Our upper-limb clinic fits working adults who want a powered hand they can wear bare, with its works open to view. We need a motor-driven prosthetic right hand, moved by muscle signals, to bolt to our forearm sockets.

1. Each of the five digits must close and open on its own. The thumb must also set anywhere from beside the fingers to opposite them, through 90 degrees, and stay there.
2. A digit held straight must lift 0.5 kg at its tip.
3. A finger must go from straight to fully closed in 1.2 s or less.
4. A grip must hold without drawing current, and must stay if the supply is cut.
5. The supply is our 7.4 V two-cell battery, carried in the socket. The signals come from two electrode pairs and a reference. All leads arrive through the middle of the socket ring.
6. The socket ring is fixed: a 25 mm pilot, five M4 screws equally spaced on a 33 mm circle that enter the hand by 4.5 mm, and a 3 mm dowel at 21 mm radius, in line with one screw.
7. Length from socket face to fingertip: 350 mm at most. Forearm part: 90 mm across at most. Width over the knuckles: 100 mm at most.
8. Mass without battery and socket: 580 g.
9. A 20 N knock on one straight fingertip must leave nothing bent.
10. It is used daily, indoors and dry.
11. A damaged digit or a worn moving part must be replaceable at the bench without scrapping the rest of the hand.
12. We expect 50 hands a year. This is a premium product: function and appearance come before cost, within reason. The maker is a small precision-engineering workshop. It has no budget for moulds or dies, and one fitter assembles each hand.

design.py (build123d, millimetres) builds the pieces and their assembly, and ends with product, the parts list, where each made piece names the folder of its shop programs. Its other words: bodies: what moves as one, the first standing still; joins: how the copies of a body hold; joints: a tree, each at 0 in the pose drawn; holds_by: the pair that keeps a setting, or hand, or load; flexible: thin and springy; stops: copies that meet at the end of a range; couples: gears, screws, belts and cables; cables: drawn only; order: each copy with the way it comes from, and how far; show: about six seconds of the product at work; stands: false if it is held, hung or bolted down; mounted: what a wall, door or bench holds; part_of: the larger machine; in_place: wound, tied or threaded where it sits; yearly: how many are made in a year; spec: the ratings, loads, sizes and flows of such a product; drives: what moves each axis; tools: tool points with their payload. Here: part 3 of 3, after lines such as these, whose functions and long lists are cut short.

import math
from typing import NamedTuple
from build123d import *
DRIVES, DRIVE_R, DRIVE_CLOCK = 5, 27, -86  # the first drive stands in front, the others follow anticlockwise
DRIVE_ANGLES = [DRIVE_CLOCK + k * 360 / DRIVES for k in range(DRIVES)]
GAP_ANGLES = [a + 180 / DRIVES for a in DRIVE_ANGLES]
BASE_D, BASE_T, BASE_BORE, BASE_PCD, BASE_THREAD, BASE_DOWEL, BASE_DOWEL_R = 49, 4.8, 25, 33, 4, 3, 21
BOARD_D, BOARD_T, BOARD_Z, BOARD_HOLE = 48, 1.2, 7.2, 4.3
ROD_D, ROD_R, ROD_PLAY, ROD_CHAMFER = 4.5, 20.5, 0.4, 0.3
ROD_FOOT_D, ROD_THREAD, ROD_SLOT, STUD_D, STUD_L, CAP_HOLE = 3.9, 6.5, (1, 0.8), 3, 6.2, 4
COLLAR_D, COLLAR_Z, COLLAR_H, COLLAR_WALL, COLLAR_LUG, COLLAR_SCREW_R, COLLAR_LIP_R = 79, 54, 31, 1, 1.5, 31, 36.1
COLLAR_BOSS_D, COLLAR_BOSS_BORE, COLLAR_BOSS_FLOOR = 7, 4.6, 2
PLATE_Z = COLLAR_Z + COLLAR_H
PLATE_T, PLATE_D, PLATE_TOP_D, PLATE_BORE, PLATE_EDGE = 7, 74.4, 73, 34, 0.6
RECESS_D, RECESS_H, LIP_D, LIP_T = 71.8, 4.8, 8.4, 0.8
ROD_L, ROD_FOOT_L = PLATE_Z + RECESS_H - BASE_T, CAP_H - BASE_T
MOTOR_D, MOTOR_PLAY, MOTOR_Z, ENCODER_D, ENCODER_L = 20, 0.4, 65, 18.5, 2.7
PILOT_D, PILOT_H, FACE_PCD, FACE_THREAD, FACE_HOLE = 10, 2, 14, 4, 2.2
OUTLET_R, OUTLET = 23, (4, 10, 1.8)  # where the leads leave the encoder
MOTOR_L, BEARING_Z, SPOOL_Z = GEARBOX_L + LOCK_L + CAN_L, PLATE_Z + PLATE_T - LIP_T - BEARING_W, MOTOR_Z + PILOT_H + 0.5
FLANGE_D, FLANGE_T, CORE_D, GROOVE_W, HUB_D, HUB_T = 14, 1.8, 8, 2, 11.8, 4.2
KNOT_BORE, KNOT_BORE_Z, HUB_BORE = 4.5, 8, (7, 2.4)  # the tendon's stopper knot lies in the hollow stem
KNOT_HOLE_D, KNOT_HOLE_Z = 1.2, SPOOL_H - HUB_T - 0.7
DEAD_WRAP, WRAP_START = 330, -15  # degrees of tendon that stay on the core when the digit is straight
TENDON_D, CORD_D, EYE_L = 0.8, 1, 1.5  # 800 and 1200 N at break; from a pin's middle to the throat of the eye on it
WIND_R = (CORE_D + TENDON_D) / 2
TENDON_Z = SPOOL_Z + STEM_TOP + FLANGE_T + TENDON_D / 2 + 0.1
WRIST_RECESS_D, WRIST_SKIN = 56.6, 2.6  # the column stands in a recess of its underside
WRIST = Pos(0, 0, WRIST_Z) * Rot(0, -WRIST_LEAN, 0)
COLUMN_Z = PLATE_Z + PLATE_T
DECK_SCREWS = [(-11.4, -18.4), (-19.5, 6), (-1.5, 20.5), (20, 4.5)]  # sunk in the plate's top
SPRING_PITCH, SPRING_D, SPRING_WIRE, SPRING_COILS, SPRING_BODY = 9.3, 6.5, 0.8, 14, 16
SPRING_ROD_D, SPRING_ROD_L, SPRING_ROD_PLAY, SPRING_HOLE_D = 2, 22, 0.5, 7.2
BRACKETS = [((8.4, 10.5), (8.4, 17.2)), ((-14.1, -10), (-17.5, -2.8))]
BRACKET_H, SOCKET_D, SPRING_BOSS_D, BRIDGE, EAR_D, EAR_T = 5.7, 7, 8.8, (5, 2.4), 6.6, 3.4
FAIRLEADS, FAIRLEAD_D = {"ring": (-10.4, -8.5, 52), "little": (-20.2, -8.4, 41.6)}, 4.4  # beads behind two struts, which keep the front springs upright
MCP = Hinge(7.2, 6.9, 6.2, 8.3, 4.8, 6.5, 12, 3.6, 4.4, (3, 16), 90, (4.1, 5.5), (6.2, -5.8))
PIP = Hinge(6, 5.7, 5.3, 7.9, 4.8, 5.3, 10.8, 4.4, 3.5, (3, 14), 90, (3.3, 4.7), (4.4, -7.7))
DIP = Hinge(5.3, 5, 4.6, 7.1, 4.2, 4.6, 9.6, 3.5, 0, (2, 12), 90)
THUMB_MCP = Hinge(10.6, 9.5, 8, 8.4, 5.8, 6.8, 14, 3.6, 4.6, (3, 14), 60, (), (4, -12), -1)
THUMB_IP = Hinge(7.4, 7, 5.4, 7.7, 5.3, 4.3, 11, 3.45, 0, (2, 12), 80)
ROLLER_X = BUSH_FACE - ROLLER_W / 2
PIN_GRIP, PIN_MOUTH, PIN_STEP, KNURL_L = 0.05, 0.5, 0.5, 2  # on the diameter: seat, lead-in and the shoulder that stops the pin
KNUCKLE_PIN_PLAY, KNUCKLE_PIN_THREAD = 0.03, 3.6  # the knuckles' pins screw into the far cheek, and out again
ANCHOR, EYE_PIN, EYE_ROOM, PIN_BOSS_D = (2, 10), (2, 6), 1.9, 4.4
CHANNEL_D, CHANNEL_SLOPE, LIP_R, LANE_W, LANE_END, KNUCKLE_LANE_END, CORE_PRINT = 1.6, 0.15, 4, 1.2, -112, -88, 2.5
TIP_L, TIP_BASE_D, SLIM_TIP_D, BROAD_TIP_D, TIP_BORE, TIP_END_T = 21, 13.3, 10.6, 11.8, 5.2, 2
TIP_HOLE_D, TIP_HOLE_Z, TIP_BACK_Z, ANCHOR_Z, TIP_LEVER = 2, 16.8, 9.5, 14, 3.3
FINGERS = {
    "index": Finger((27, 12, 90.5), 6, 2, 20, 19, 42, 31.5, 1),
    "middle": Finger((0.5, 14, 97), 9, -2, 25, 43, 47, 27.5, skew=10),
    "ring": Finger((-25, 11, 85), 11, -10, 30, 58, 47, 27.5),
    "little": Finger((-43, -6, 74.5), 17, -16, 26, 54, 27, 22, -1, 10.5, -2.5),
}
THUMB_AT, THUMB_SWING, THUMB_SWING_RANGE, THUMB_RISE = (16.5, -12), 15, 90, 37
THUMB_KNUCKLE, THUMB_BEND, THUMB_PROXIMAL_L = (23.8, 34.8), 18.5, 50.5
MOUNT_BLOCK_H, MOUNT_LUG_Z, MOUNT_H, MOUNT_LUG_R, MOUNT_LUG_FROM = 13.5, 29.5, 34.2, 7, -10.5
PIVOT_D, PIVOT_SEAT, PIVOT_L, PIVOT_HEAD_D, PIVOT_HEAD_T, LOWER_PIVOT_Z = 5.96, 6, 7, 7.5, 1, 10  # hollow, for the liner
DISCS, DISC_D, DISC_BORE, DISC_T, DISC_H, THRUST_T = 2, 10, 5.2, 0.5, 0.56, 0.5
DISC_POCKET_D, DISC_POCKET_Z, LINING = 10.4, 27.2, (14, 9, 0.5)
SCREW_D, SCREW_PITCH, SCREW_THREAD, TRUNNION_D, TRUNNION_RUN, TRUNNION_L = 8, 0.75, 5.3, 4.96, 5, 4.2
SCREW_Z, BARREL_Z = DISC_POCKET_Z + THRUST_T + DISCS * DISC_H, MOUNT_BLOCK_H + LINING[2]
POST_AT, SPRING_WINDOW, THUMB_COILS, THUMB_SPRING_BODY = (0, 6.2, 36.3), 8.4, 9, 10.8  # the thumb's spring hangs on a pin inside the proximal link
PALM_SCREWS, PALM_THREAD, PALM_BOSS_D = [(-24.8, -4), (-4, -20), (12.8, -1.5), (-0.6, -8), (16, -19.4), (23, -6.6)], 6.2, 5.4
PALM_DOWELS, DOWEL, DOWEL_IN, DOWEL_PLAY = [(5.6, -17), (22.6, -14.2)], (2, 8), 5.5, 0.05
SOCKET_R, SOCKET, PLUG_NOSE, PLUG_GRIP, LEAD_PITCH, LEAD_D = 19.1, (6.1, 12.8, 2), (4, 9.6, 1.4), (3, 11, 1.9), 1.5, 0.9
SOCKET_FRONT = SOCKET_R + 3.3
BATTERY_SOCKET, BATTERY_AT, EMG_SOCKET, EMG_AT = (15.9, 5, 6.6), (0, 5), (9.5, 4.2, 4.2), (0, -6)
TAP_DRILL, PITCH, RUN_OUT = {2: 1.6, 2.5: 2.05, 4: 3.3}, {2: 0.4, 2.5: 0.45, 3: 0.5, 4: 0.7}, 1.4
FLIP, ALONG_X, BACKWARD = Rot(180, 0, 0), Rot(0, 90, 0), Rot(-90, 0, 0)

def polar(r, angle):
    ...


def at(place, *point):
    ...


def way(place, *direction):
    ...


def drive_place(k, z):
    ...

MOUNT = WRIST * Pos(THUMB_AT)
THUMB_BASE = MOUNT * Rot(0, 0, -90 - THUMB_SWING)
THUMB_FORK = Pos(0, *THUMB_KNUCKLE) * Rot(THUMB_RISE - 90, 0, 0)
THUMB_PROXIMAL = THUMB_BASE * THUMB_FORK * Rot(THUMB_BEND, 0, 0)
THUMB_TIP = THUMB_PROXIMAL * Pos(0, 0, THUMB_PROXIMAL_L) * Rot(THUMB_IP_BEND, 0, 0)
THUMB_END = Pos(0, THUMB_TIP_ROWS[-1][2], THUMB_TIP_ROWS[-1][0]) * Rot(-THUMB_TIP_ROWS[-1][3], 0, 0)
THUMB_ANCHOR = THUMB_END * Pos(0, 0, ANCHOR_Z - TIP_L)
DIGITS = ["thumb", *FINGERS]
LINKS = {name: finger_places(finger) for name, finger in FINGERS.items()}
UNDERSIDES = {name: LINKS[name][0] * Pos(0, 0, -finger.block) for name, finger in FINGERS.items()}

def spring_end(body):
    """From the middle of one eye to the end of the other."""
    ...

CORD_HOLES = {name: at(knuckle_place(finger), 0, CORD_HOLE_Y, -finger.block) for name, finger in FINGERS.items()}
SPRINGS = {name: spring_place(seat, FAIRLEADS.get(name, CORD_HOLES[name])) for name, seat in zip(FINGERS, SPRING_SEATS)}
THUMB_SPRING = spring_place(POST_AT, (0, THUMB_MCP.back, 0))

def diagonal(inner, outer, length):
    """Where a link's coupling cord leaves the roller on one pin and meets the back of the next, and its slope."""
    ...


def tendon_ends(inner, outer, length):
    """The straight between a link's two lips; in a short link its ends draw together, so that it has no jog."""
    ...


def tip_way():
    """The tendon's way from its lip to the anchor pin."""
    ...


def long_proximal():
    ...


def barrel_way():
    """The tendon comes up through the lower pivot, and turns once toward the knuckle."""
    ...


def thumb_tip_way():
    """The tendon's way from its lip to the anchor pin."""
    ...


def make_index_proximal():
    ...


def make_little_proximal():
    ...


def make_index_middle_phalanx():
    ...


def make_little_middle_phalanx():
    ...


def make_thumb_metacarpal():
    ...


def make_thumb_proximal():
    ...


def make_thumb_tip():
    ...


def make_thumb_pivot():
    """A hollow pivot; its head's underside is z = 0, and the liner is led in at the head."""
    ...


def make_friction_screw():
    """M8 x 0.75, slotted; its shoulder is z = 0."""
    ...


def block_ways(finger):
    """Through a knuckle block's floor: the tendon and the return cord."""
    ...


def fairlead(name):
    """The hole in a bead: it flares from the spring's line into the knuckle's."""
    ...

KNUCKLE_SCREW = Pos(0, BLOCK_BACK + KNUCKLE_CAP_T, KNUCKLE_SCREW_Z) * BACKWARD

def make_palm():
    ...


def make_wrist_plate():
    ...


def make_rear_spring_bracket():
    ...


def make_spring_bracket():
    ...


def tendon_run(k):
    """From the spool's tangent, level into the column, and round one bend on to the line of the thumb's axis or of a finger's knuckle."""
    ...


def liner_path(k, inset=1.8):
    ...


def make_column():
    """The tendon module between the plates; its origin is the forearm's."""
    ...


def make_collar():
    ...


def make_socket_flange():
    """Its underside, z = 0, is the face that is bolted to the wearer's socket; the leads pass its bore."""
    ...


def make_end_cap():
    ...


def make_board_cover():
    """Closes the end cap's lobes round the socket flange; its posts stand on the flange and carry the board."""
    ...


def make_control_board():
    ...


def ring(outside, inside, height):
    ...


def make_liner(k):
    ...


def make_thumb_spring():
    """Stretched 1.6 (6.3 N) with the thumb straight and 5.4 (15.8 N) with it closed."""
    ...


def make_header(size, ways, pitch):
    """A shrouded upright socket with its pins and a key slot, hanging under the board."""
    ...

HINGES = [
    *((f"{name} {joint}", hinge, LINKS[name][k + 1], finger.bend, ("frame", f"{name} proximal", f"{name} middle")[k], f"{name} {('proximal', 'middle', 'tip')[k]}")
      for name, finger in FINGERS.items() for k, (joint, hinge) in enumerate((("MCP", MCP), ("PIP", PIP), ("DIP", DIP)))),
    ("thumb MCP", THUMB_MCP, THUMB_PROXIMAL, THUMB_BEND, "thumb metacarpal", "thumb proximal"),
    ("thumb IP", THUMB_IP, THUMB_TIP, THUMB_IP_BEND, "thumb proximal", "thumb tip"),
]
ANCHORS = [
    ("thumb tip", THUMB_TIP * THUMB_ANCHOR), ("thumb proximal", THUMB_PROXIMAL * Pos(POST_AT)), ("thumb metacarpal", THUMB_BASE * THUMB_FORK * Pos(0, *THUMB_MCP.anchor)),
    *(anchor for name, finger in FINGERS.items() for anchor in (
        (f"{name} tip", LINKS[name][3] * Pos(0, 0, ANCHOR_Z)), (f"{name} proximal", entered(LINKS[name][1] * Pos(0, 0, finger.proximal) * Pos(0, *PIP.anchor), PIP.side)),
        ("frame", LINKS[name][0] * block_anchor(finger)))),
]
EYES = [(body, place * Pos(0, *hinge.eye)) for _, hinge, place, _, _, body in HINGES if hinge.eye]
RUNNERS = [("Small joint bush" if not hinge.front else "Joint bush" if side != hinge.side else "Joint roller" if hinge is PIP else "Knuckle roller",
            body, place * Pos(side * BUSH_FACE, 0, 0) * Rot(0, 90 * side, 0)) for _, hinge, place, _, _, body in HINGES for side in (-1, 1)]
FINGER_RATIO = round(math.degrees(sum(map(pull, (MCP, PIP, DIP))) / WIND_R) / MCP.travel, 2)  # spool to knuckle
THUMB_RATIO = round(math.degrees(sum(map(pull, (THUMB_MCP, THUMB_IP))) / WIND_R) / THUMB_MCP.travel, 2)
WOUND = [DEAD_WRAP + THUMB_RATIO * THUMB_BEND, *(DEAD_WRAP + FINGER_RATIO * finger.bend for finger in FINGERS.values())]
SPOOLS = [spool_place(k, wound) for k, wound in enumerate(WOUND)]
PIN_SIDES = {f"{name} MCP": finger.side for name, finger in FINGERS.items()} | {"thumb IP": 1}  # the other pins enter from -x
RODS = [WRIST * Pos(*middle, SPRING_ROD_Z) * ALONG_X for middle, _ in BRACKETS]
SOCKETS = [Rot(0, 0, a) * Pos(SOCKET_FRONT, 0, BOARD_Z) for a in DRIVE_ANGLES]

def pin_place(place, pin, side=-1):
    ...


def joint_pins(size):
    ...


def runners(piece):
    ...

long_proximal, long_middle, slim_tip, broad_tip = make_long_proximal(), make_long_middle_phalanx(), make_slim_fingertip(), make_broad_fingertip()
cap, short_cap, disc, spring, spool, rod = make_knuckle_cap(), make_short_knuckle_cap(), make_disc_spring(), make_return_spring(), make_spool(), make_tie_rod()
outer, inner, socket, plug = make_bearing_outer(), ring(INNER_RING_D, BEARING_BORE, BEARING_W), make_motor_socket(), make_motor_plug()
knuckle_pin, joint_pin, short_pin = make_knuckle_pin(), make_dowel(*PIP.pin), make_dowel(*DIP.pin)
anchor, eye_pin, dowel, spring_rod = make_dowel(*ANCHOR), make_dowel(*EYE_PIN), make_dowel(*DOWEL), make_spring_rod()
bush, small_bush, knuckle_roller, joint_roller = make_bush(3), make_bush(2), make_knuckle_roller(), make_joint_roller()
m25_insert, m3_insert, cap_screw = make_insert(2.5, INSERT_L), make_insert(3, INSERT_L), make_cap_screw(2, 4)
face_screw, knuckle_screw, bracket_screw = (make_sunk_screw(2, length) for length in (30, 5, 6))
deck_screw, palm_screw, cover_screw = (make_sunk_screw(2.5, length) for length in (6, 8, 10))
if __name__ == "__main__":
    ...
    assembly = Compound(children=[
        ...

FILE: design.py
        *[drive_place(k, PLATE_Z + PLATE_T) * Pos(0, s * FACE_PCD / 2) * face_screw for k in range(DRIVES) for s in (-1, 1)],  # Face screw
        *[drive_place(k, BEARING_Z) * outer for k in range(DRIVES)],  # Bearing outer ring
        *[drive_place(k, BEARING_Z) * inner for k in range(DRIVES)],  # Bearing inner ring
        *[p * spool for p in SPOOLS],  # Spool
        Pos(0, 0, COLLAR_Z) * make_collar(),  # Collar-1
        *[Pos(*polar(COLLAR_SCREW_R, a), PLATE_Z + RECESS_H - COLLAR_BOSS_FLOOR) * FLIP * cap_screw for a in GAP_ANGLES],  # Collar screw
        *[Rot(0, 0, a) * Pos(ROD_R, 0, BASE_T) * rod for a in GAP_ANGLES],  # Tie rod
        Pos(0, 0, 0) * make_end_cap(),  # End cap-1
        Pos(0, 0, 0) * make_board_cover(),  # Board cover-1
        Pos(0, 0, 0) * make_socket_flange(),  # Socket flange-1
        *[Pos(polar(ROD_R, a)) * FLIP * cover_screw for a in GAP_ANGLES],  # Cover screw
        Pos(0, 0, BOARD_Z) * make_control_board(),  # Control board-1
        *[p * socket for p in SOCKETS],  # Motor socket
        *[p * plug for p in SOCKETS],  # Motor plug
        Pos(*BATTERY_AT, BOARD_Z) * make_header(BATTERY_SOCKET, 6, 2),  # Battery socket-1
        Pos(*EMG_AT, BOARD_Z) * make_header(EMG_SOCKET, 5, 1.25),  # Electrode socket-1
        Pos(0, 0, 0) * make_column(),  # Column-1
        *[Pos(*polar(ROD_R, a), COLUMN_Z) * FLIP * m3_insert for a in GAP_ANGLES],  # Column insert
        Pos(0, 0, 0) * make_liner(0),  # Thumb liner-1
        Pos(0, 0, 0) * make_liner(1),  # Index liner-1
        Pos(0, 0, 0) * make_liner(2),  # Middle liner-1
        Pos(0, 0, 0) * make_liner(3),  # Ring liner-1
        Pos(0, 0, 0) * make_liner(4),  # Little liner-1

        WRIST * make_wrist_plate(),  # Wrist plate-1
        *[WRIST * Pos(*spot, -WRIST_SKIN) * m25_insert for spot in DECK_SCREWS],  # Deck insert
        *[WRIST * Pos(spot) * deck_screw for spot in DECK_SCREWS],  # Deck screw
        WRIST * make_rear_spring_bracket(),  # Rear spring bracket-1
        WRIST * make_spring_bracket(),  # Spring bracket-1
        *[WRIST * Pos(*ear, EAR_T) * bracket_screw for _, ear in BRACKETS],  # Bracket screw
        *[p * spring_rod for p in RODS],  # Spring rod
        *[WRIST * p * spring for p in SPRINGS.values()],  # Return spring
        WRIST * make_palm(),  # Palm-1
        *[WRIST * Pos(*spot, DOWEL_IN) * FLIP * dowel for spot in PALM_DOWELS],  # Palm dowel
        *[WRIST * Pos(*spot, -WRIST_SKIN) * FLIP * palm_screw for spot in PALM_SCREWS],  # Palm screw
        *[UNDERSIDES[name] * cap for name in ("middle", "ring")],  # Knuckle cap
        *[UNDERSIDES[name] * short_cap for name in ("index", "little")],  # Short knuckle cap
        *[p * KNUCKLE_SCREW * knuckle_screw for p in UNDERSIDES.values()],  # Knuckle screw
        LINKS["index"][1] * make_index_proximal(),  # Index proximal-1
        *[LINKS[name][1] * long_proximal for name in ("middle", "ring")],  # Long proximal
        LINKS["little"][1] * make_little_proximal(),  # Little proximal-1
        LINKS["index"][2] * make_index_middle_phalanx(),  # Index middle phalanx-1
        *[LINKS[name][2] * long_middle for name in ("middle", "ring")],  # Long middle phalanx
        LINKS["little"][2] * make_little_middle_phalanx(),  # Little middle phalanx-1
        *[LINKS[name][3] * slim_tip for name in ("index", "little")],  # Slim fingertip
        *[LINKS[name][3] * broad_tip for name in ("middle", "ring")],  # Broad fingertip
        MOUNT * Pos(0, 0, MOUNT_BLOCK_H) * ring(*LINING),  # Friction lining-1
        MOUNT * Pos(0, 0, LOWER_PIVOT_Z) * FLIP * make_thumb_pivot(),  # Thumb pivot-1
        MOUNT * Pos(0, 0, DISC_POCKET_Z) * ring(DISC_D, DISC_BORE, THRUST_T),  # Thrust washer-1
        *[MOUNT * Pos(0, 0, SCREW_Z - DISC_H) * Rot(180 * (DISCS - 1 - k), 0, 0) * disc for k in range(DISCS)],  # Disc spring
        MOUNT * Pos(0, 0, SCREW_Z) * make_friction_screw(),  # Friction screw-1
        THUMB_BASE * make_thumb_metacarpal(),  # Thumb metacarpal-1
        THUMB_PROXIMAL * make_thumb_proximal(),  # Thumb proximal-1
        THUMB_TIP * make_thumb_tip(),  # Thumb tip-1
        THUMB_PROXIMAL * THUMB_SPRING * make_thumb_spring(),  # Thumb spring-1
        *[p * knuckle_pin for p in joint_pins(MCP.pin)],  # Knuckle pin
        *[p * joint_pin for p in joint_pins(PIP.pin)],  # Joint pin
        *[p * short_pin for p in joint_pins(DIP.pin)],  # Short pin
        *[pin_place(p, ANCHOR) * anchor for _, p in ANCHORS],  # Anchor pin
        *[pin_place(p, EYE_PIN) * eye_pin for _, p in EYES],  # Eye pin
        *[p * bush for p in runners("Joint bush")],  # Joint bush
        *[p * small_bush for p in runners("Small joint bush")],  # Small joint bush
        *[p * knuckle_roller for p in runners("Knuckle roller")],  # Knuckle roller
        *[p * joint_roller for p in runners("Joint roller")],  # Joint roller
    ])


# ================================================================ tendons, cords and leads

def mark(body, place, point, direction):
    return [body, list(at(place, *point)), list(way(place, *direction))]


def along(body, place, path, shares):
    return [mark(body, place, path @ u, path % u) for u in shares]


def run(body, place, a, b):
    """Both ends of a straight channel."""
    ahead = Vector(b) - Vector(a)
    return [mark(body, place, a, ahead), mark(body, place, b, ahead)]


def in_lane(body, place, x, lever, angle, turn):
    """A cord on the floor of its lane; it runs on round the pin's back with a turn of 1, and round its front with -1."""
    return mark(body, place, (x, *polar(lever + 0.03, angle)), (0, *polar(1, angle + 90 * turn)))


def onto_lane(body, place, point, x, lever, turn, gap=0.0):
    """A cord from a point in the inner link, or from a gap beyond it, to where it meets its lane."""
    angle = math.degrees(math.atan2(point.Z, point.Y) + turn * math.acos(lever / math.hypot(point.Y, point.Z)))
    ahead = (Vector(x, *polar(lever, angle)) - point).normalized()
    return [mark(body, place, point + ahead * gap, ahead), in_lane(body, place, x, lever, angle, turn)]


def coupling(inner_body, fork, body, place, inner, outer, length):
    """A coupling cord from its pin in a fork round the front of the roller, and through the link to the back of the next joint's pin."""
    x, (start, end, slope) = inner.side * ROLLER_X, diagonal(inner, outer, length)
    return [*onto_lane(inner_body, fork, Vector(x, *inner.anchor), x, inner.front, -1, EYE_L), mark(body, place, start, end - start),
            in_lane(body, place * Pos(0, 0, length), 0, outer.back, -slope, 1)]


def to_pin(body, place, hinge, pin):
    """From the back of a joint's pin up the tongue's lane, to the pin that takes the cord's eye."""
    angle = math.degrees(math.atan2(pin.Z, pin.Y) - math.acos(hinge.back / pin.length))
    ahead = Vector(0, *polar(1, angle + 90))
    return [in_lane(body, place, 0, hinge.back, angle, 1), mark(body, place, pin - ahead * EYE_L, ahead)]


def over_lips(*channels):
    """A tendon through channels (body, place, start and end), with the points at which it leaves one lip and meets the next."""
    points = run(*channels[0])
    for (inner, low, a, b), (outer, high, c, d) in zip(channels, channels[1:]):
        axis = way(high, 1, 0, 0)
        first, second = (at(place, *point) + axis.cross(way(place, *ahead)) * (CHANNEL_D / 2 + LIP_R) for place, point, ahead in ((low, b, b - a), (high, c, d - c)))
        ahead = (second - first).normalized()
        leaves, meets = (centre - axis.cross(ahead) * (LIP_R + TENDON_D / 2) for centre in (first, second))
        if inner != "frame" and (leaves - at(low, *b)).dot(ahead) > TENDON_D:
            points.append(mark(inner, Pos(), leaves, ahead))
        if (at(high, *c) - meets).dot(ahead) > TENDON_D:
            points.append(mark(outer, Pos(), meets, ahead))
        points += run(outer, high, c, d)
    return points


def from_spool(k):
    """From the knot in the stem round the core and through the liner; the motor winds up what is too long."""
    body, wound, low, high = f"{DIGITS[k]} spool", WOUND[k], TENDON_Z - SPOOL_Z, KNOT_HOLE_Z + 0.2
    wall, _, top, ahead = tendon_run(k)
    turns = [mark("frame" if n else body, SPOOLS[k] * Rot(0, 0, WRAP_START - wound * n / 16), (WIND_R + 0.02, 0, high + (low - high) * n / 16), (0, -1, 0)) for n in range(17)]
    knot = run(body, SPOOLS[k], (KNOT_BORE / 2 - 0.4, 0, KNOT_HOLE_Z), (CORE_D / 2, 0, KNOT_HOLE_Z))
    return [*knot, *turns[1:], mark("frame", Pos(), wall, ahead), *along("frame", Pos(), liner_path(k).edges()[1], (0, 0.5, 1)), mark("frame", Pos(), top, liner_path(k) % 1)]


def finger_tendon(name):
    finger, (block, proximal, middle, tip) = FINGERS[name], LINKS[name]
    (hole, mouth), start = block_ways(finger)[0], from_spool(DIGITS.index(name))
    rising = at(block, *hole) - Vector(start[-1][1])
    return [*start, mark("frame", Pos(), at(block, *hole) - rising.normalized() * 2, rising),
            *over_lips(("frame", block, hole + (mouth - hole) * 0.2, hole + (mouth - hole) * 0.7), (f"{name} proximal", proximal, *tendon_ends(MCP, PIP, finger.proximal)),
                       (f"{name} middle", middle, *tendon_ends(PIP, DIP, finger.middle)), (f"{name} tip", tip, *tip_way()))]


def return_cord(name):
    """From the spring round the back of the knuckle's pin to the pin in the tongue; its length sets the spring's stretch."""
    (block, proximal, *_), (hole, mouth), spring = LINKS[name], block_ways(FINGERS[name])[1], SPRINGS[name]
    eye, bead = at(spring, 0, 0, spring_end(SPRING_BODY)), fairlead(name) if name in FAIRLEADS else ()
    corners = [eye, *bead, CORD_HOLES[name]]
    straights = [point for a, b in zip(corners[::2], corners[1::2]) for point in run("frame", WRIST, a, b - (b - a).normalized() * 0.5)]
    return [*straights, mark("frame", block, hole + (mouth - hole) * 0.4, mouth - hole), *onto_lane("frame", block, mouth, 0, MCP.back, 1),
            *to_pin(f"{name} proximal", proximal, MCP, Vector(0, *MCP.eye))]


def knuckle_coupling(name):
    """From the block to the middle phalanx: the middle joint bends no further than the knuckle, and opens with it."""
    block, proximal, middle, _ = LINKS[name]
    return [*coupling("frame", block, f"{name} proximal", proximal, MCP, PIP, FINGERS[name].proximal), *to_pin(f"{name} middle", middle, PIP, Vector(0, *PIP.eye))]


def tip_coupling(name):
    """From the proximal phalanx to the tip: the tip bends no further than the middle joint, and opens with it."""
    finger, (_, proximal, middle, tip) = FINGERS[name], LINKS[name]
    return [*coupling(f"{name} proximal", proximal * Pos(0, 0, finger.proximal), f"{name} middle", middle, PIP, DIP, finger.middle),
            *to_pin(f"{name} tip", tip, DIP, Vector(0, 0, ANCHOR_Z))]


def thumb_tendon():
    barrel = barrel_way().edges()
    return [*from_spool(0), *along("thumb metacarpal", THUMB_BASE, barrel[1], (0, 0.5)),
            *over_lips(("thumb metacarpal", THUMB_BASE, barrel[2] @ 0, barrel[2] @ 1), ("thumb proximal", THUMB_PROXIMAL, *tendon_ends(THUMB_MCP, THUMB_IP, THUMB_PROXIMAL_L)),
                       ("thumb tip", THUMB_TIP, *thumb_tip_way()))]


def thumb_return_cord():
    """From the pin in the metacarpal round the back of the knuckle's pin to the spring."""
    end = at(THUMB_SPRING, 0, 0, spring_end(THUMB_SPRING_BODY))
    return [*onto_lane("thumb metacarpal", THUMB_BASE * THUMB_FORK, Vector(0, *THUMB_MCP.anchor), 0, THUMB_MCP.back, 1, EYE_L),
            *run("thumb proximal", THUMB_PROXIMAL, (0, THUMB_MCP.back + 0.03, 0), end)]


def thumb_coupling():
    """From the metacarpal to the tip: the tip bends 4 degrees for 3 of the knuckle's."""
    return [*coupling("thumb metacarpal", THUMB_BASE * THUMB_FORK, "thumb proximal", THUMB_PROXIMAL, THUMB_MCP, THUMB_IP, THUMB_PROXIMAL_L),
            *to_pin("thumb tip", THUMB_TIP, THUMB_IP, THUMB_ANCHOR.position)]


def motor_lead(k, wire):
    """Out of the encoder, round a loop in the cap's lobe and back into the plug."""
    place, y = Rot(0, 0, DRIVE_ANGLES[k]), LEAD_PITCH * (wire - 2.5)
    high, low = MOTOR_Z - MOTOR_L - ENCODER_L - OUTLET[2] / 2, BOARD_Z - SOCKET[2] / 2
    turn = DRIVE_R + 5
    return [*run("frame", place, (OUTLET_R + OUTLET[0] / 2, y, high), (turn, y, high)), mark("frame", place, (turn + (high - low) / 2, y, (high + low) / 2), (0, 0, -1)),
            *run("frame", place, (turn, y, low), (SOCKET_FRONT + PLUG_GRIP[0], y, low))]


# ================================================================ product

SPOOL_RATED, SPOOL_PEAK, SPOOL_RPM = 0.35, 0.42, 90  # N m at 1 A and at the controller's limit of 1.2 A, and the speed at 1 A; a stall would take 3.5 A
LINER_YIELD, DIGIT_YIELD, SPRING_PRELOAD = 0.83, 0.82, 6.3  # 66 N reach a digit; when it is straight, its bends and pins take 18% of that
FINGER_LEVER = sum(hinge.tongue + TENDON_D / 2 for hinge in (MCP, PIP, DIP))  # in a straight finger the tendon rides on the tongues
THUMB_LEVER = (THUMB_MCP.leaves + THUMB_MCP.enters + (THUMB_IP.leaves + THUMB_IP.enters) * THUMB_IP.travel / THUMB_MCP.travel) / 2
GEARMOTOR = ("planetary gear motor 20 mm with back-drive lock and Hall encoder, 120:1, 7.4 V, 1.5 ohm, 125 rpm free, 0.35 N m at 1 A and 90 rpm, "
             "holds 1 N m without current, 75 N across its shaft")
BEARING = "ball bearing MR106ZZ 6 x 10 x 3"
POLISHED, DARK_METAL, GREY_METAL, BLACK = "#77797d nickel", "#4a4c50 metallic paint", "#7e8084 aluminium", "black plastic"
PHALANGES = {
    "index": ["Index proximal-1", "Index middle phalanx-1", "Slim fingertip-1"],
    "middle": ["Long proximal-1", "Long middle phalanx-1", "Broad fingertip-1"],
    "ring": ["Long proximal-2", "Long middle phalanx-2", "Broad fingertip-2"],
    "little": ["Little proximal-1", "Little middle phalanx-1", "Slim fingertip-2"],
    "thumb": ["Thumb metacarpal-1", "Thumb proximal-1", "Thumb tip-1"],
}
LINK_OF = {f"{name} {link}": copy for name in FINGERS for link, copy in zip(("proximal", "middle", "tip"), PHALANGES[name])}
LINK_OF |= dict(zip(("thumb metacarpal", "thumb proximal", "thumb tip"), PHALANGES["thumb"]), frame="Palm-1")
PIN_PIECES = {MCP.pin: "Knuckle pin", PIP.pin: "Joint pin", DIP.pin: "Short pin"}
KNUCKLE_CAPS = ["Short knuckle cap-1", "Knuckle cap-1", "Knuckle cap-2", "Short knuckle cap-2"]
LINERS = [f"{name.capitalize()} liner-1" for name in DIGITS]
DECK_WAYS = [(0, -1), (0, 1), (0, 1), (1, 0)]  # the sides from which the deck screws are brought in between the struts
HAND_UP, HAND_DOWN = list(way(WRIST, 0, 0, 1)), list(way(WRIST, 0, 0, -1))


def copies(piece, count=DRIVES):
    return [f"{piece}-{k + 1}" for k in range(count)]


def numbered(pieces):
    return [f"{piece}-{pieces[:k + 1].count(piece)}" for k, piece in enumerate(pieces)]


PINS = numbered([PIN_PIECES[hinge.pin] for _, hinge, *_ in HINGES])
# what is put into each body from the side: the copy, the body, the way it comes from, and how far
FITTINGS = [*((copy, body, way(place, -1, 0, 0), 14) for piece, pins in (("Anchor pin", ANCHORS), ("Eye pin", EYES)) for copy, (body, place) in zip(copies(piece, len(pins)), pins)),
            *((copy, body, way(place, 0, 0, 1), 12) for copy, (_, body, place) in zip(numbered([piece for piece, *_ in RUNNERS]), RUNNERS))]


def made(piece, material, finish, threads=()):
    entry = {"folder": piece.lower().replace(" ", "_"), "material": material, "finish": finish}
    return {piece: entry | ({"threads": list(threads)} if threads else {})}


def thread(male, d, pitch, start, end):
    return {"male": male, "d": d, "pitch": pitch, "from": list(start), "to": list(end)}


def put(what, direction, travel):
    return {"put": [what] if isinstance(what, str) else what, "from": list(direction), "travel": travel}


def fittings(owner):
    return [put(copy, direction, travel) for copy, body, direction, travel in FITTINGS if body == owner]


def link_group(k, *more, first=()):
    """The outer link of a joint, with its pins, bushes and roller, and what it carries."""
    body = HINGES[k][-1]
    return {"group": body, "steps": [{"put": [LINK_OF[body]]}, *first, *fittings(body), *more]}


def pinned(k):
    """The tongue goes into the fork, and the pin through both."""
    name, hinge, place, _, _, body = HINGES[k]
    return [put(f"@{body}", way(place, 0, 0, 1), 20), put(PINS[k], way(place, PIN_SIDES.get(name, -1), 0, 0), hinge.pin[1] + 4)]


def drive(k):
    lever, ratio = (FINGER_LEVER, FINGER_RATIO) if k else (THUMB_LEVER, THUMB_RATIO)
    rated, peak = (round(torque / WIND_R * LINER_YIELD * DIGIT_YIELD * lever - SPRING_PRELOAD * MCP.back / 1000, 2) for torque in (SPOOL_RATED, SPOOL_PEAK))
    return {"joint": f"{DIGITS[k]} MCP", "by": [f"Gearbox-{k + 1}", f"Output shaft-{k + 1}"], "rated": rated, "peak": peak, "speed": round(6 * SPOOL_RPM / ratio), "brake": True}


def pose(thumb_base, thumb, *bends):
    return {"thumb base": thumb_base - THUMB_SWING, "thumb MCP": thumb - THUMB_BEND, **{f"{name} MCP": bend - f.bend for (name, f), bend in zip(FINGERS.items(), bends)}}


BODIES = {"frame": ["Motor plate-1"], **{body: [copy] for body, copy in LINK_OF.items() if body != "frame"}}
for pin, (*_, inner_body, _) in zip(PINS, HINGES):
    BODIES[inner_body].append(pin)
for copy, owner, *_ in FITTINGS:
    BODIES[owner].append(copy)
for k, name in enumerate(DIGITS):
    BODIES[f"{name} spool"] = [f"{piece}-{k + 1}" for piece in ("Spool", "Output shaft", "Bearing inner ring")]
BODIES["thumb proximal"].append("Thumb spring-1")

product = {
    "name": "Myoelectric tendon hand",
    "yearly": 50,
    "pieces": {
        **{k: v for piece in ("Palm", "Index proximal", "Long proximal", "Little proximal", "Index middle phalanx", "Long middle phalanx", "Little middle phalanx",
                              "Slim fingertip", "Broad fingertip", "Thumb metacarpal", "Thumb proximal", "Thumb tip")
           for k, v in made(piece, "aluminium A356", POLISHED).items()},
        **{k: v for piece in ("Knuckle roller", "Joint roller") for k, v in made(piece, "phosphor bronze", "bronze").items()},
        **{k: v for piece in ("Knuckle cap", "Short knuckle cap", "Spring bracket", "Rear spring bracket", "Collar", "End cap", "Board cover")
           for k, v in made(piece, "PA12", BLACK).items()},
        **made("Column", "PA12", DARK_METAL),
        **made("Motor plate", "aluminium 6061-T6", "aluminium"),
        **made("Wrist plate", "aluminium 6061-T6", GREY_METAL),
        **made("Socket flange", "aluminium 6061-T6", "black anodise",
               [thread(False, BASE_THREAD, PITCH[BASE_THREAD], (*polar(BASE_PCD / 2, a), 0), (*polar(BASE_PCD / 2, a), BASE_T)) for a in DRIVE_ANGLES]),
        **made("Friction screw", "brass C360", "brass", [thread(True, SCREW_D, SCREW_PITCH, (0, 0, 0), (0, 0, SCREW_THREAD))]),
        **made("Motor spacer", "aluminium 6061-T6", "aluminium"),
        **made("Spool", "aluminium 6061-T6", "black anodise"),
        **made("Tie rod", "aluminium 6061-T6", "black anodise", [thread(True, STUD_D, PITCH[STUD_D], (0, 0, ROD_L + STUD_L), (0, 0, ROD_L + 1))]),
        **made("Thumb pivot", "brass C360", "brass"),
        **made("Spring rod", "stainless steel 304", "stainless steel"),
        **made("Control board", "FR4", "green plastic"),
        "Gearbox": {"bought": GEARMOTOR, "material": "steel and zinc", "finish": "steel", "grams": 25,
                    "threads": [thread(False, 2, PITCH[2], (0, s * FACE_PCD / 2, 0), (0, s * FACE_PCD / 2, -FACE_THREAD)) for s in (-1, 1)]},
        "Back lock": {"bought": GEARMOTOR, "material": "steel", "finish": "steel", "grams": 4},
        "Motor": {"bought": GEARMOTOR, "material": "steel", "finish": "#1e1e20 steel", "grams": 28},
        "Output shaft": {"bought": GEARMOTOR, "material": "steel C45", "finish": "steel", "grams": 1.3},
        "Bearing outer ring": {"bought": BEARING, "material": "bearing steel 100Cr6", "finish": "steel", "grams": 0.6},
        "Bearing inner ring": {"bought": BEARING, "material": "bearing steel 100Cr6", "finish": "steel", "grams": 0.3},
        "Return spring": {"bought": "extension spring 0.8 x 6.5 x 24.5 with crossed eyes, 1.6 N/mm, 2.3 N initial tension", "material": "spring steel", "finish": "steel", "grams": 1.1},
        "Thumb spring": {"bought": "extension spring 0.8 x 6.5 x 20.5 with eyes in line, 2.5 N/mm, 2.3 N initial tension", "material": "spring steel", "finish": "steel", "grams": 0.8},
        **{liner[:-2]: {"bought": f"PTFE tube 2 x 1, filled wear grade, {round(liner_path(k).length)} long", "material": "PTFE", "finish": "white plastic", "grams": 0.18, "flexible": True}
           for k, liner in enumerate(LINERS)},
        "Motor socket": {"bought": "Molex Pico-Lock 504050-0691 board socket, 6-way, 3 A", "material": "PA6-GF30", "finish": BLACK, "grams": 0.3},
        "Motor plug": {"bought": "Molex Pico-Lock 504051-0601 keyed plug, 6-way, 3 A", "material": "PA6", "finish": "white plastic", "grams": 0.2},
        "Battery socket": {"bought": "JST PH B6B-PH-SM4-TB board socket, 6-way, 3 pins a pole, 7.4 V 6 A", "material": "PA6", "finish": "white plastic", "grams": 0.6},
        "Electrode socket": {"bought": "JST GH BM05B-GHS-TBT board socket, 5-way", "material": "PA6", "finish": "white plastic", "grams": 0.2},
        "Joint bush": {"bought": "flanged plain bearing iglidur G GFM-0304-05, 3 x 4.5 x 5", "material": "PA6-GF30", "finish": "dark grey plastic", "grams": 0.09},
        "Small joint bush": {"bought": "flanged plain bearing iglidur G GFM-0203-03, 2 x 3.5 x 3", "material": "PA6-GF30", "finish": "dark grey plastic", "grams": 0.035},
        "Friction lining": {"bought": "friction washer 9 x 14 x 0.5", "material": "phenolic laminate", "finish": "dark grey plastic", "grams": 0.06},
        "Disc spring": {"bought": "disc spring DIN 2093 A 10, 10 x 5.2 x 0.5, free height 0.75, 325 N at 0.56", "material": "spring steel", "finish": "steel", "grams": 0.22},
        "Thrust washer": {"bought": "shim washer 5.2 x 10 x 0.5", "material": "stainless spring steel 301", "finish": "steel", "grams": 0.22},
        "Knuckle pin": {"bought": "slotted headless screw with shank ISO 2342 M3 x 16, 45H", "material": "alloy steel 42CrMo4", "finish": "zinc steel", "grams": 0.85,
                        "threads": [thread(True, MCP.pin[0], PITCH[3], (0, 0, MCP.pin[1] - KNUCKLE_PIN_THREAD), (0, 0, MCP.pin[1]))]},
        **{piece: {"bought": f"hardened knurled pin {d} x {length}, straight knurl {KNURL_L} long at its outer end", "material": "stainless steel 420", "finish": "steel",
                   "grams": round(0.0061 * d * d * length, 2)}
           for piece, (d, length) in (("Joint pin", PIP.pin), ("Short pin", DIP.pin), ("Anchor pin", ANCHOR), ("Eye pin", EYE_PIN), ("Palm dowel", DOWEL))},
        "Column insert": {"bought": "INSERT M3x4"},
        "Deck insert": {"bought": "INSERT M2.5x4"},
        "Face screw": {"bought": "ISO10642 M2x30"},
        "Knuckle screw": {"bought": "ISO10642 M2x5"},
        "Palm screw": {"bought": "ISO10642 M2.5x8"},
        "Cover screw": {"bought": "ISO10642 M2.5x10"},
        "Collar screw": {"bought": "ISO4762 M2x4"},
        "Deck screw": {"bought": "ISO10642 M2.5x6"},
        "Bracket screw": {"bought": "ISO10642 M2x6", "finish": "blackened steel"},
    },
    "bodies": BODIES,
    # Screws in metal threads, the friction screw and the tie rods among them, are set with medium threadlocker
    "joins": [
        *([PINS[k], LINK_OF[inner], "press"] for k, (_, hinge, _, _, inner, _) in enumerate(HINGES) if hinge is not MCP),
        *([copy, LINK_OF[body], "press"] for copy, body, *_ in FITTINGS if "roller" not in copy),
        *([dowel, "Palm-1", "press"] for dowel in copies("Palm dowel", len(PALM_DOWELS))),
        # the inserts are knurled, and pressed in hot
        *([insert, "Column-1", "press"] for insert in copies("Column insert") + copies("Deck insert", len(DECK_SCREWS))),
        ["Thumb pivot-1", "Palm-1", "glue"], ["Friction lining-1", "Palm-1", "glue"],  # retaining compound and epoxy
        ["Thumb spring-1", "Anchor pin-2", "linked"],
        *([spool, ring, "glue"] for spool, ring in zip(copies("Spool"), copies("Bearing inner ring"))),  # removable retaining compound
        *([part, "Control board-1", "solder"] for part in (*copies("Motor socket"), "Battery socket-1", "Electrode socket-1")),
        *([plug, socket, "press"] for plug, socket in zip(copies("Motor plug"), copies("Motor socket"))),  # pushed in until its own latches catch
    ],
    "joints": [
        {"name": "thumb base", "type": "hinge", "on": "frame", "moves": "thumb metacarpal", "at": list(at(MOUNT, 0, 0, 22)), "axis": HAND_DOWN,
         "range": [-THUMB_SWING, THUMB_SWING_RANGE - THUMB_SWING], "holds_by": ["Thrust washer-1", "Thumb metacarpal-1"]},
        *({"name": name, "type": "hinge", "on": inner, "moves": outer, "at": list(place.position), "axis": list(way(place, 1, 0, 0)), "range": [-bend, hinge.travel - bend]}
          for name, hinge, place, bend, inner, outer in HINGES),
        *({"name": f"{name} spool", "type": "hinge", "on": "frame", "moves": f"{name} spool", "at": list(SPOOLS[k].position), "axis": [0, 0, 1],
           "holds_by": [f"Gearbox-{k + 1}", f"Output shaft-{k + 1}"]} for k, name in enumerate(DIGITS)),
    ],
    "stops": [
        *({"joint": "thumb base", "at": end, "between": ["Thumb metacarpal-1", "Palm-1"]} for end in (-THUMB_SWING, THUMB_SWING_RANGE - THUMB_SWING)),
        *({"joint": name, "at": -bend, "between": [LINK_OF[outer], LINK_OF[inner]]} for name, _, _, bend, inner, outer in HINGES),
    ],
    # The tendon bends every joint of a digit and keeps its coupling cords taut, so that no joint runs ahead of the knuckle and a tip cannot fold under a pinch
    "couples": [
        *({"follows": f"{name} spool", "drive": f"{name} MCP", "ratio": FINGER_RATIO if k else THUMB_RATIO, "cable": True} for k, name in enumerate(DIGITS)),  # the stroke's mean
        *({"follows": f"{name} {joint}", "drive": f"{name} MCP", "ratio": ratio, "cable": True}
          for name in FINGERS for joint, ratio in (("PIP", MCP.front / PIP.back), ("DIP", MCP.front / PIP.back * PIP.front / DIP.back))),
        {"follows": "thumb IP", "drive": "thumb MCP", "ratio": THUMB_MCP.front / THUMB_IP.back, "cable": True},
    ],
    # The coupling cords bring the torque of the outer joints back to the knuckle. The ratings hold for a straight digit, whose levers are the shortest:
    # 5.4 N at a finger's tip and 6.5 at the limit, 4.8 and 5.8 at the thumb's. The brake is the gearmotor's lock, which holds a grip without current
    # The tendon only closes a digit; the spool pays it out and the spring opens it
    "drives": [drive(k) for k in range(DRIVES)],
    "tools": [{"on": "Thumb tip-1", "at": list(at(THUMB_TIP * THUMB_END, 0, 0, 0)), "payload_kg": 0.5},
              *({"on": PHALANGES[name][2], "at": list(at(LINKS[name][3], 0, 0, TIP_L)), "payload_kg": 0.5} for name in FINGERS)],

    # Supply: 7.4 V from the protected two-cell battery in the wearer's socket, through its main switch, which cuts all drives, to J1 (6 A).
    # VBAT, 6 to 8.4 V, 6 A behind the 6.3 A fuse F1: five bridges of four MOSFETs, Q1 to Q20, with the gate drivers U1 to U5; they brake while the controller resets.
    # +3V3, 0.3 A from the step-down converter U7: controller U6, the five encoders, the thermistor and the EMG amplifiers.
    # Motors and encoders of thumb, index, middle, ring and little finger: the bridges and the controller's counters, by six-wire leads to J11 to J15.
    # Grip: U6 reads each bridge's shunt, holds its current under 1.2 A, and switches the motor off at the set force; the lock then holds. A closing of 1 s
    # puts 1.5 J into a motor and 0.2 J into its bridge, and a held grip none. U6 stops the drives if the thermistor RT1 among the bridges passes 60 C.
    # Home: each count is zeroed with the digit straight and its tendon just taut, and stored at every stop; the lock keeps it true while the power is off.
    # Electrodes: two pairs and a reference on J2, amplified by U8, U9 and U10. The locks need no output, and there is no fan.
    "cables": [
        *({"d": TENDON_D, "finish": "light grey plastic", "through": points} for points in (thumb_tendon(), *map(finger_tendon, FINGERS))),
        *({"d": CORD_D, "finish": "light grey plastic", "through": points}
          for points in (thumb_return_cord(), thumb_coupling(), *(cord(name) for name in FINGERS for cord in (return_cord, knuckle_coupling, tip_coupling)))),
        *({"d": LEAD_D, "finish": f"{colour} plastic", "through": motor_lead(k, wire)}
          for k in range(DRIVES) for wire, colour in enumerate(("red", "white", "blue", "green", "yellow", "black"))),
    ],
    # The cords come with their eyes spliced. Each eye is laid in its pocket before its pin is pressed through, and the cords are threaded on as the links are pinned.
    # Last the springs are hooked on, and each tendon is knotted in its spool and wound taut; the cords have no step here
    "order": [
        {"put": ["Motor plate-1"]},
        *(step for k in range(1, DRIVES + 1) for step in (
            put([f"Bearing outer ring-{k}", f"Bearing inner ring-{k}"], (0, 0, -1), 8), put(f"Motor spacer-{k}", (0, 0, -1), 8),
            put([f"Gearbox-{k}", f"Back lock-{k}", f"Motor-{k}", f"Output shaft-{k}"], (0, 0, -1), 20))),
        put(copies("Face screw", 2 * DRIVES), (0, 0, 1), 32),
        put(copies("Spool"), (0, 0, 1), 28),
        put("Collar-1", (0, 0, -1), 80), put(copies("Collar screw"), (0, 0, -1), 90),
        {"group": "column", "steps": [
            {"put": ["Column-1"]}, put(copies("Column insert"), (0, 0, -1), 6), put(copies("Deck insert", len(DECK_SCREWS)), HAND_UP, 6), {"put": LINERS, "in_place": "threaded"}]},
        link_group(13),
        link_group(12, *pinned(13), first=[{"put": ["Thumb spring-1"], "path": [list(way(THUMB_PROXIMAL, 0, -1, 0) * (POST_AT[1] - 0.7)), list(way(THUMB_PROXIMAL, 0, 0, 1) * 45)]}]),
        {"group": "thumb", "steps": [
            {"put": ["Thumb metacarpal-1"]}, *fittings("thumb metacarpal"), *(put(copy, HAND_UP, 6) for copy in ("Thrust washer-1", *copies("Disc spring", DISCS))), *pinned(12)]},
        {"group": "palm", "steps": [
            {"put": ["Palm-1"]}, *fittings("frame"), put(copies("Palm dowel", len(PALM_DOWELS)), HAND_DOWN, 8),
            *(put(copy, way(links[0], 0, 1, 0), 7) for k, links in enumerate(LINKS.values()) for copy in (KNUCKLE_CAPS[k], f"Knuckle screw-{k + 1}")),
            *(put(what, way(THUMB_BASE, 0, 1, 0), 22) for what in ("Friction lining-1", "@thumb")), put("Thumb pivot-1", HAND_DOWN, 18), put("Friction screw-1", HAND_UP, 12)]},
        *(group for n in range(len(FINGERS)) for group in (link_group(3 * n + 2), link_group(3 * n + 1, *pinned(3 * n + 2)), link_group(3 * n, *pinned(3 * n + 1)))),
        {"group": "hand", "steps": [
            {"put": ["Wrist plate-1"]}, put(["Rear spring bracket-1", "Spring bracket-1"], HAND_UP, 8), put(copies("Bracket screw", len(BRACKETS)), HAND_UP, 10),
            *(put(f"Return spring-{k + 1}", way(WRIST * place, 0, 0, 1), 14) for k, place in enumerate(SPRINGS.values())),
            *({"put": [f"Spring rod-{k + 1}"], "path": [list(way(WRIST, side, 0, 0) * (SPRING_ROD_L - 3)), list(way(WRIST, 0, 0, -1) * 6)]} for k, side in enumerate((-1, 1))),
            put("@palm", HAND_UP, 30), put(copies("Palm screw", len(PALM_SCREWS)), HAND_DOWN, 12), put("@column", HAND_DOWN, 26),
            *({"put": [copy], "path": [list(way(WRIST, 0, 0, 1) * 8), list(way(WRIST, *out, 0) * 40)]} for copy, out in zip(copies("Deck screw", len(DECK_SCREWS)), DECK_WAYS)),
            *pinned(3), *pinned(6), *pinned(9), *pinned(0)]},
        put("@hand", (0, 0, 1), 20), put(copies("Tie rod"), (0, 0, -1), 95), put("End cap-1", (0, 0, -1), 14),
        {"group": "board", "steps": [{"put": ["Control board-1"]}, put([*copies("Motor socket"), "Battery socket-1", "Electrode socket-1"], (0, 0, -1), 5)]},
        put("@board", (0, 0, -1), 12), *(put(f"Motor plug-{k + 1}", way(p, 1, 0, 0), 5) for k, p in enumerate(SOCKETS)),
        put("Board cover-1", (0, 0, -1), 10), put("Socket flange-1", (0, 0, -1), 8), put(copies("Cover screw"), (0, 0, -1), 12),
    ],
    "show": [
        {"move": pose(0, 0, 0, 0, 0, 0), "seconds": 1.1},
        {"move": pose(72, 22, 52, 20, 15, 10), "seconds": 1.2},
        {"move": pose(15, 8, 85, 85, 85, 85), "seconds": 1.3},
        {"move": pose(15, 8, 0, 85, 85, 85), "seconds": 0.9},
        {"move": pose(45, 45, 0, 0, 0, 0), "seconds": 1},
        {"move": pose(THUMB_SWING, THUMB_BEND, *(f.bend for f in FINGERS.values())), "seconds": 1},
    ],
    "stands": False,
    "mounted": ["Socket flange-1"],
    "part_of": "forearm prosthesis",
    "spec": {"grams": 580, "size": [143, None, 304], "volts": 7.4, "mates": [["Socket flange-1", f"PCD {BASE_PCD}"]]},
}
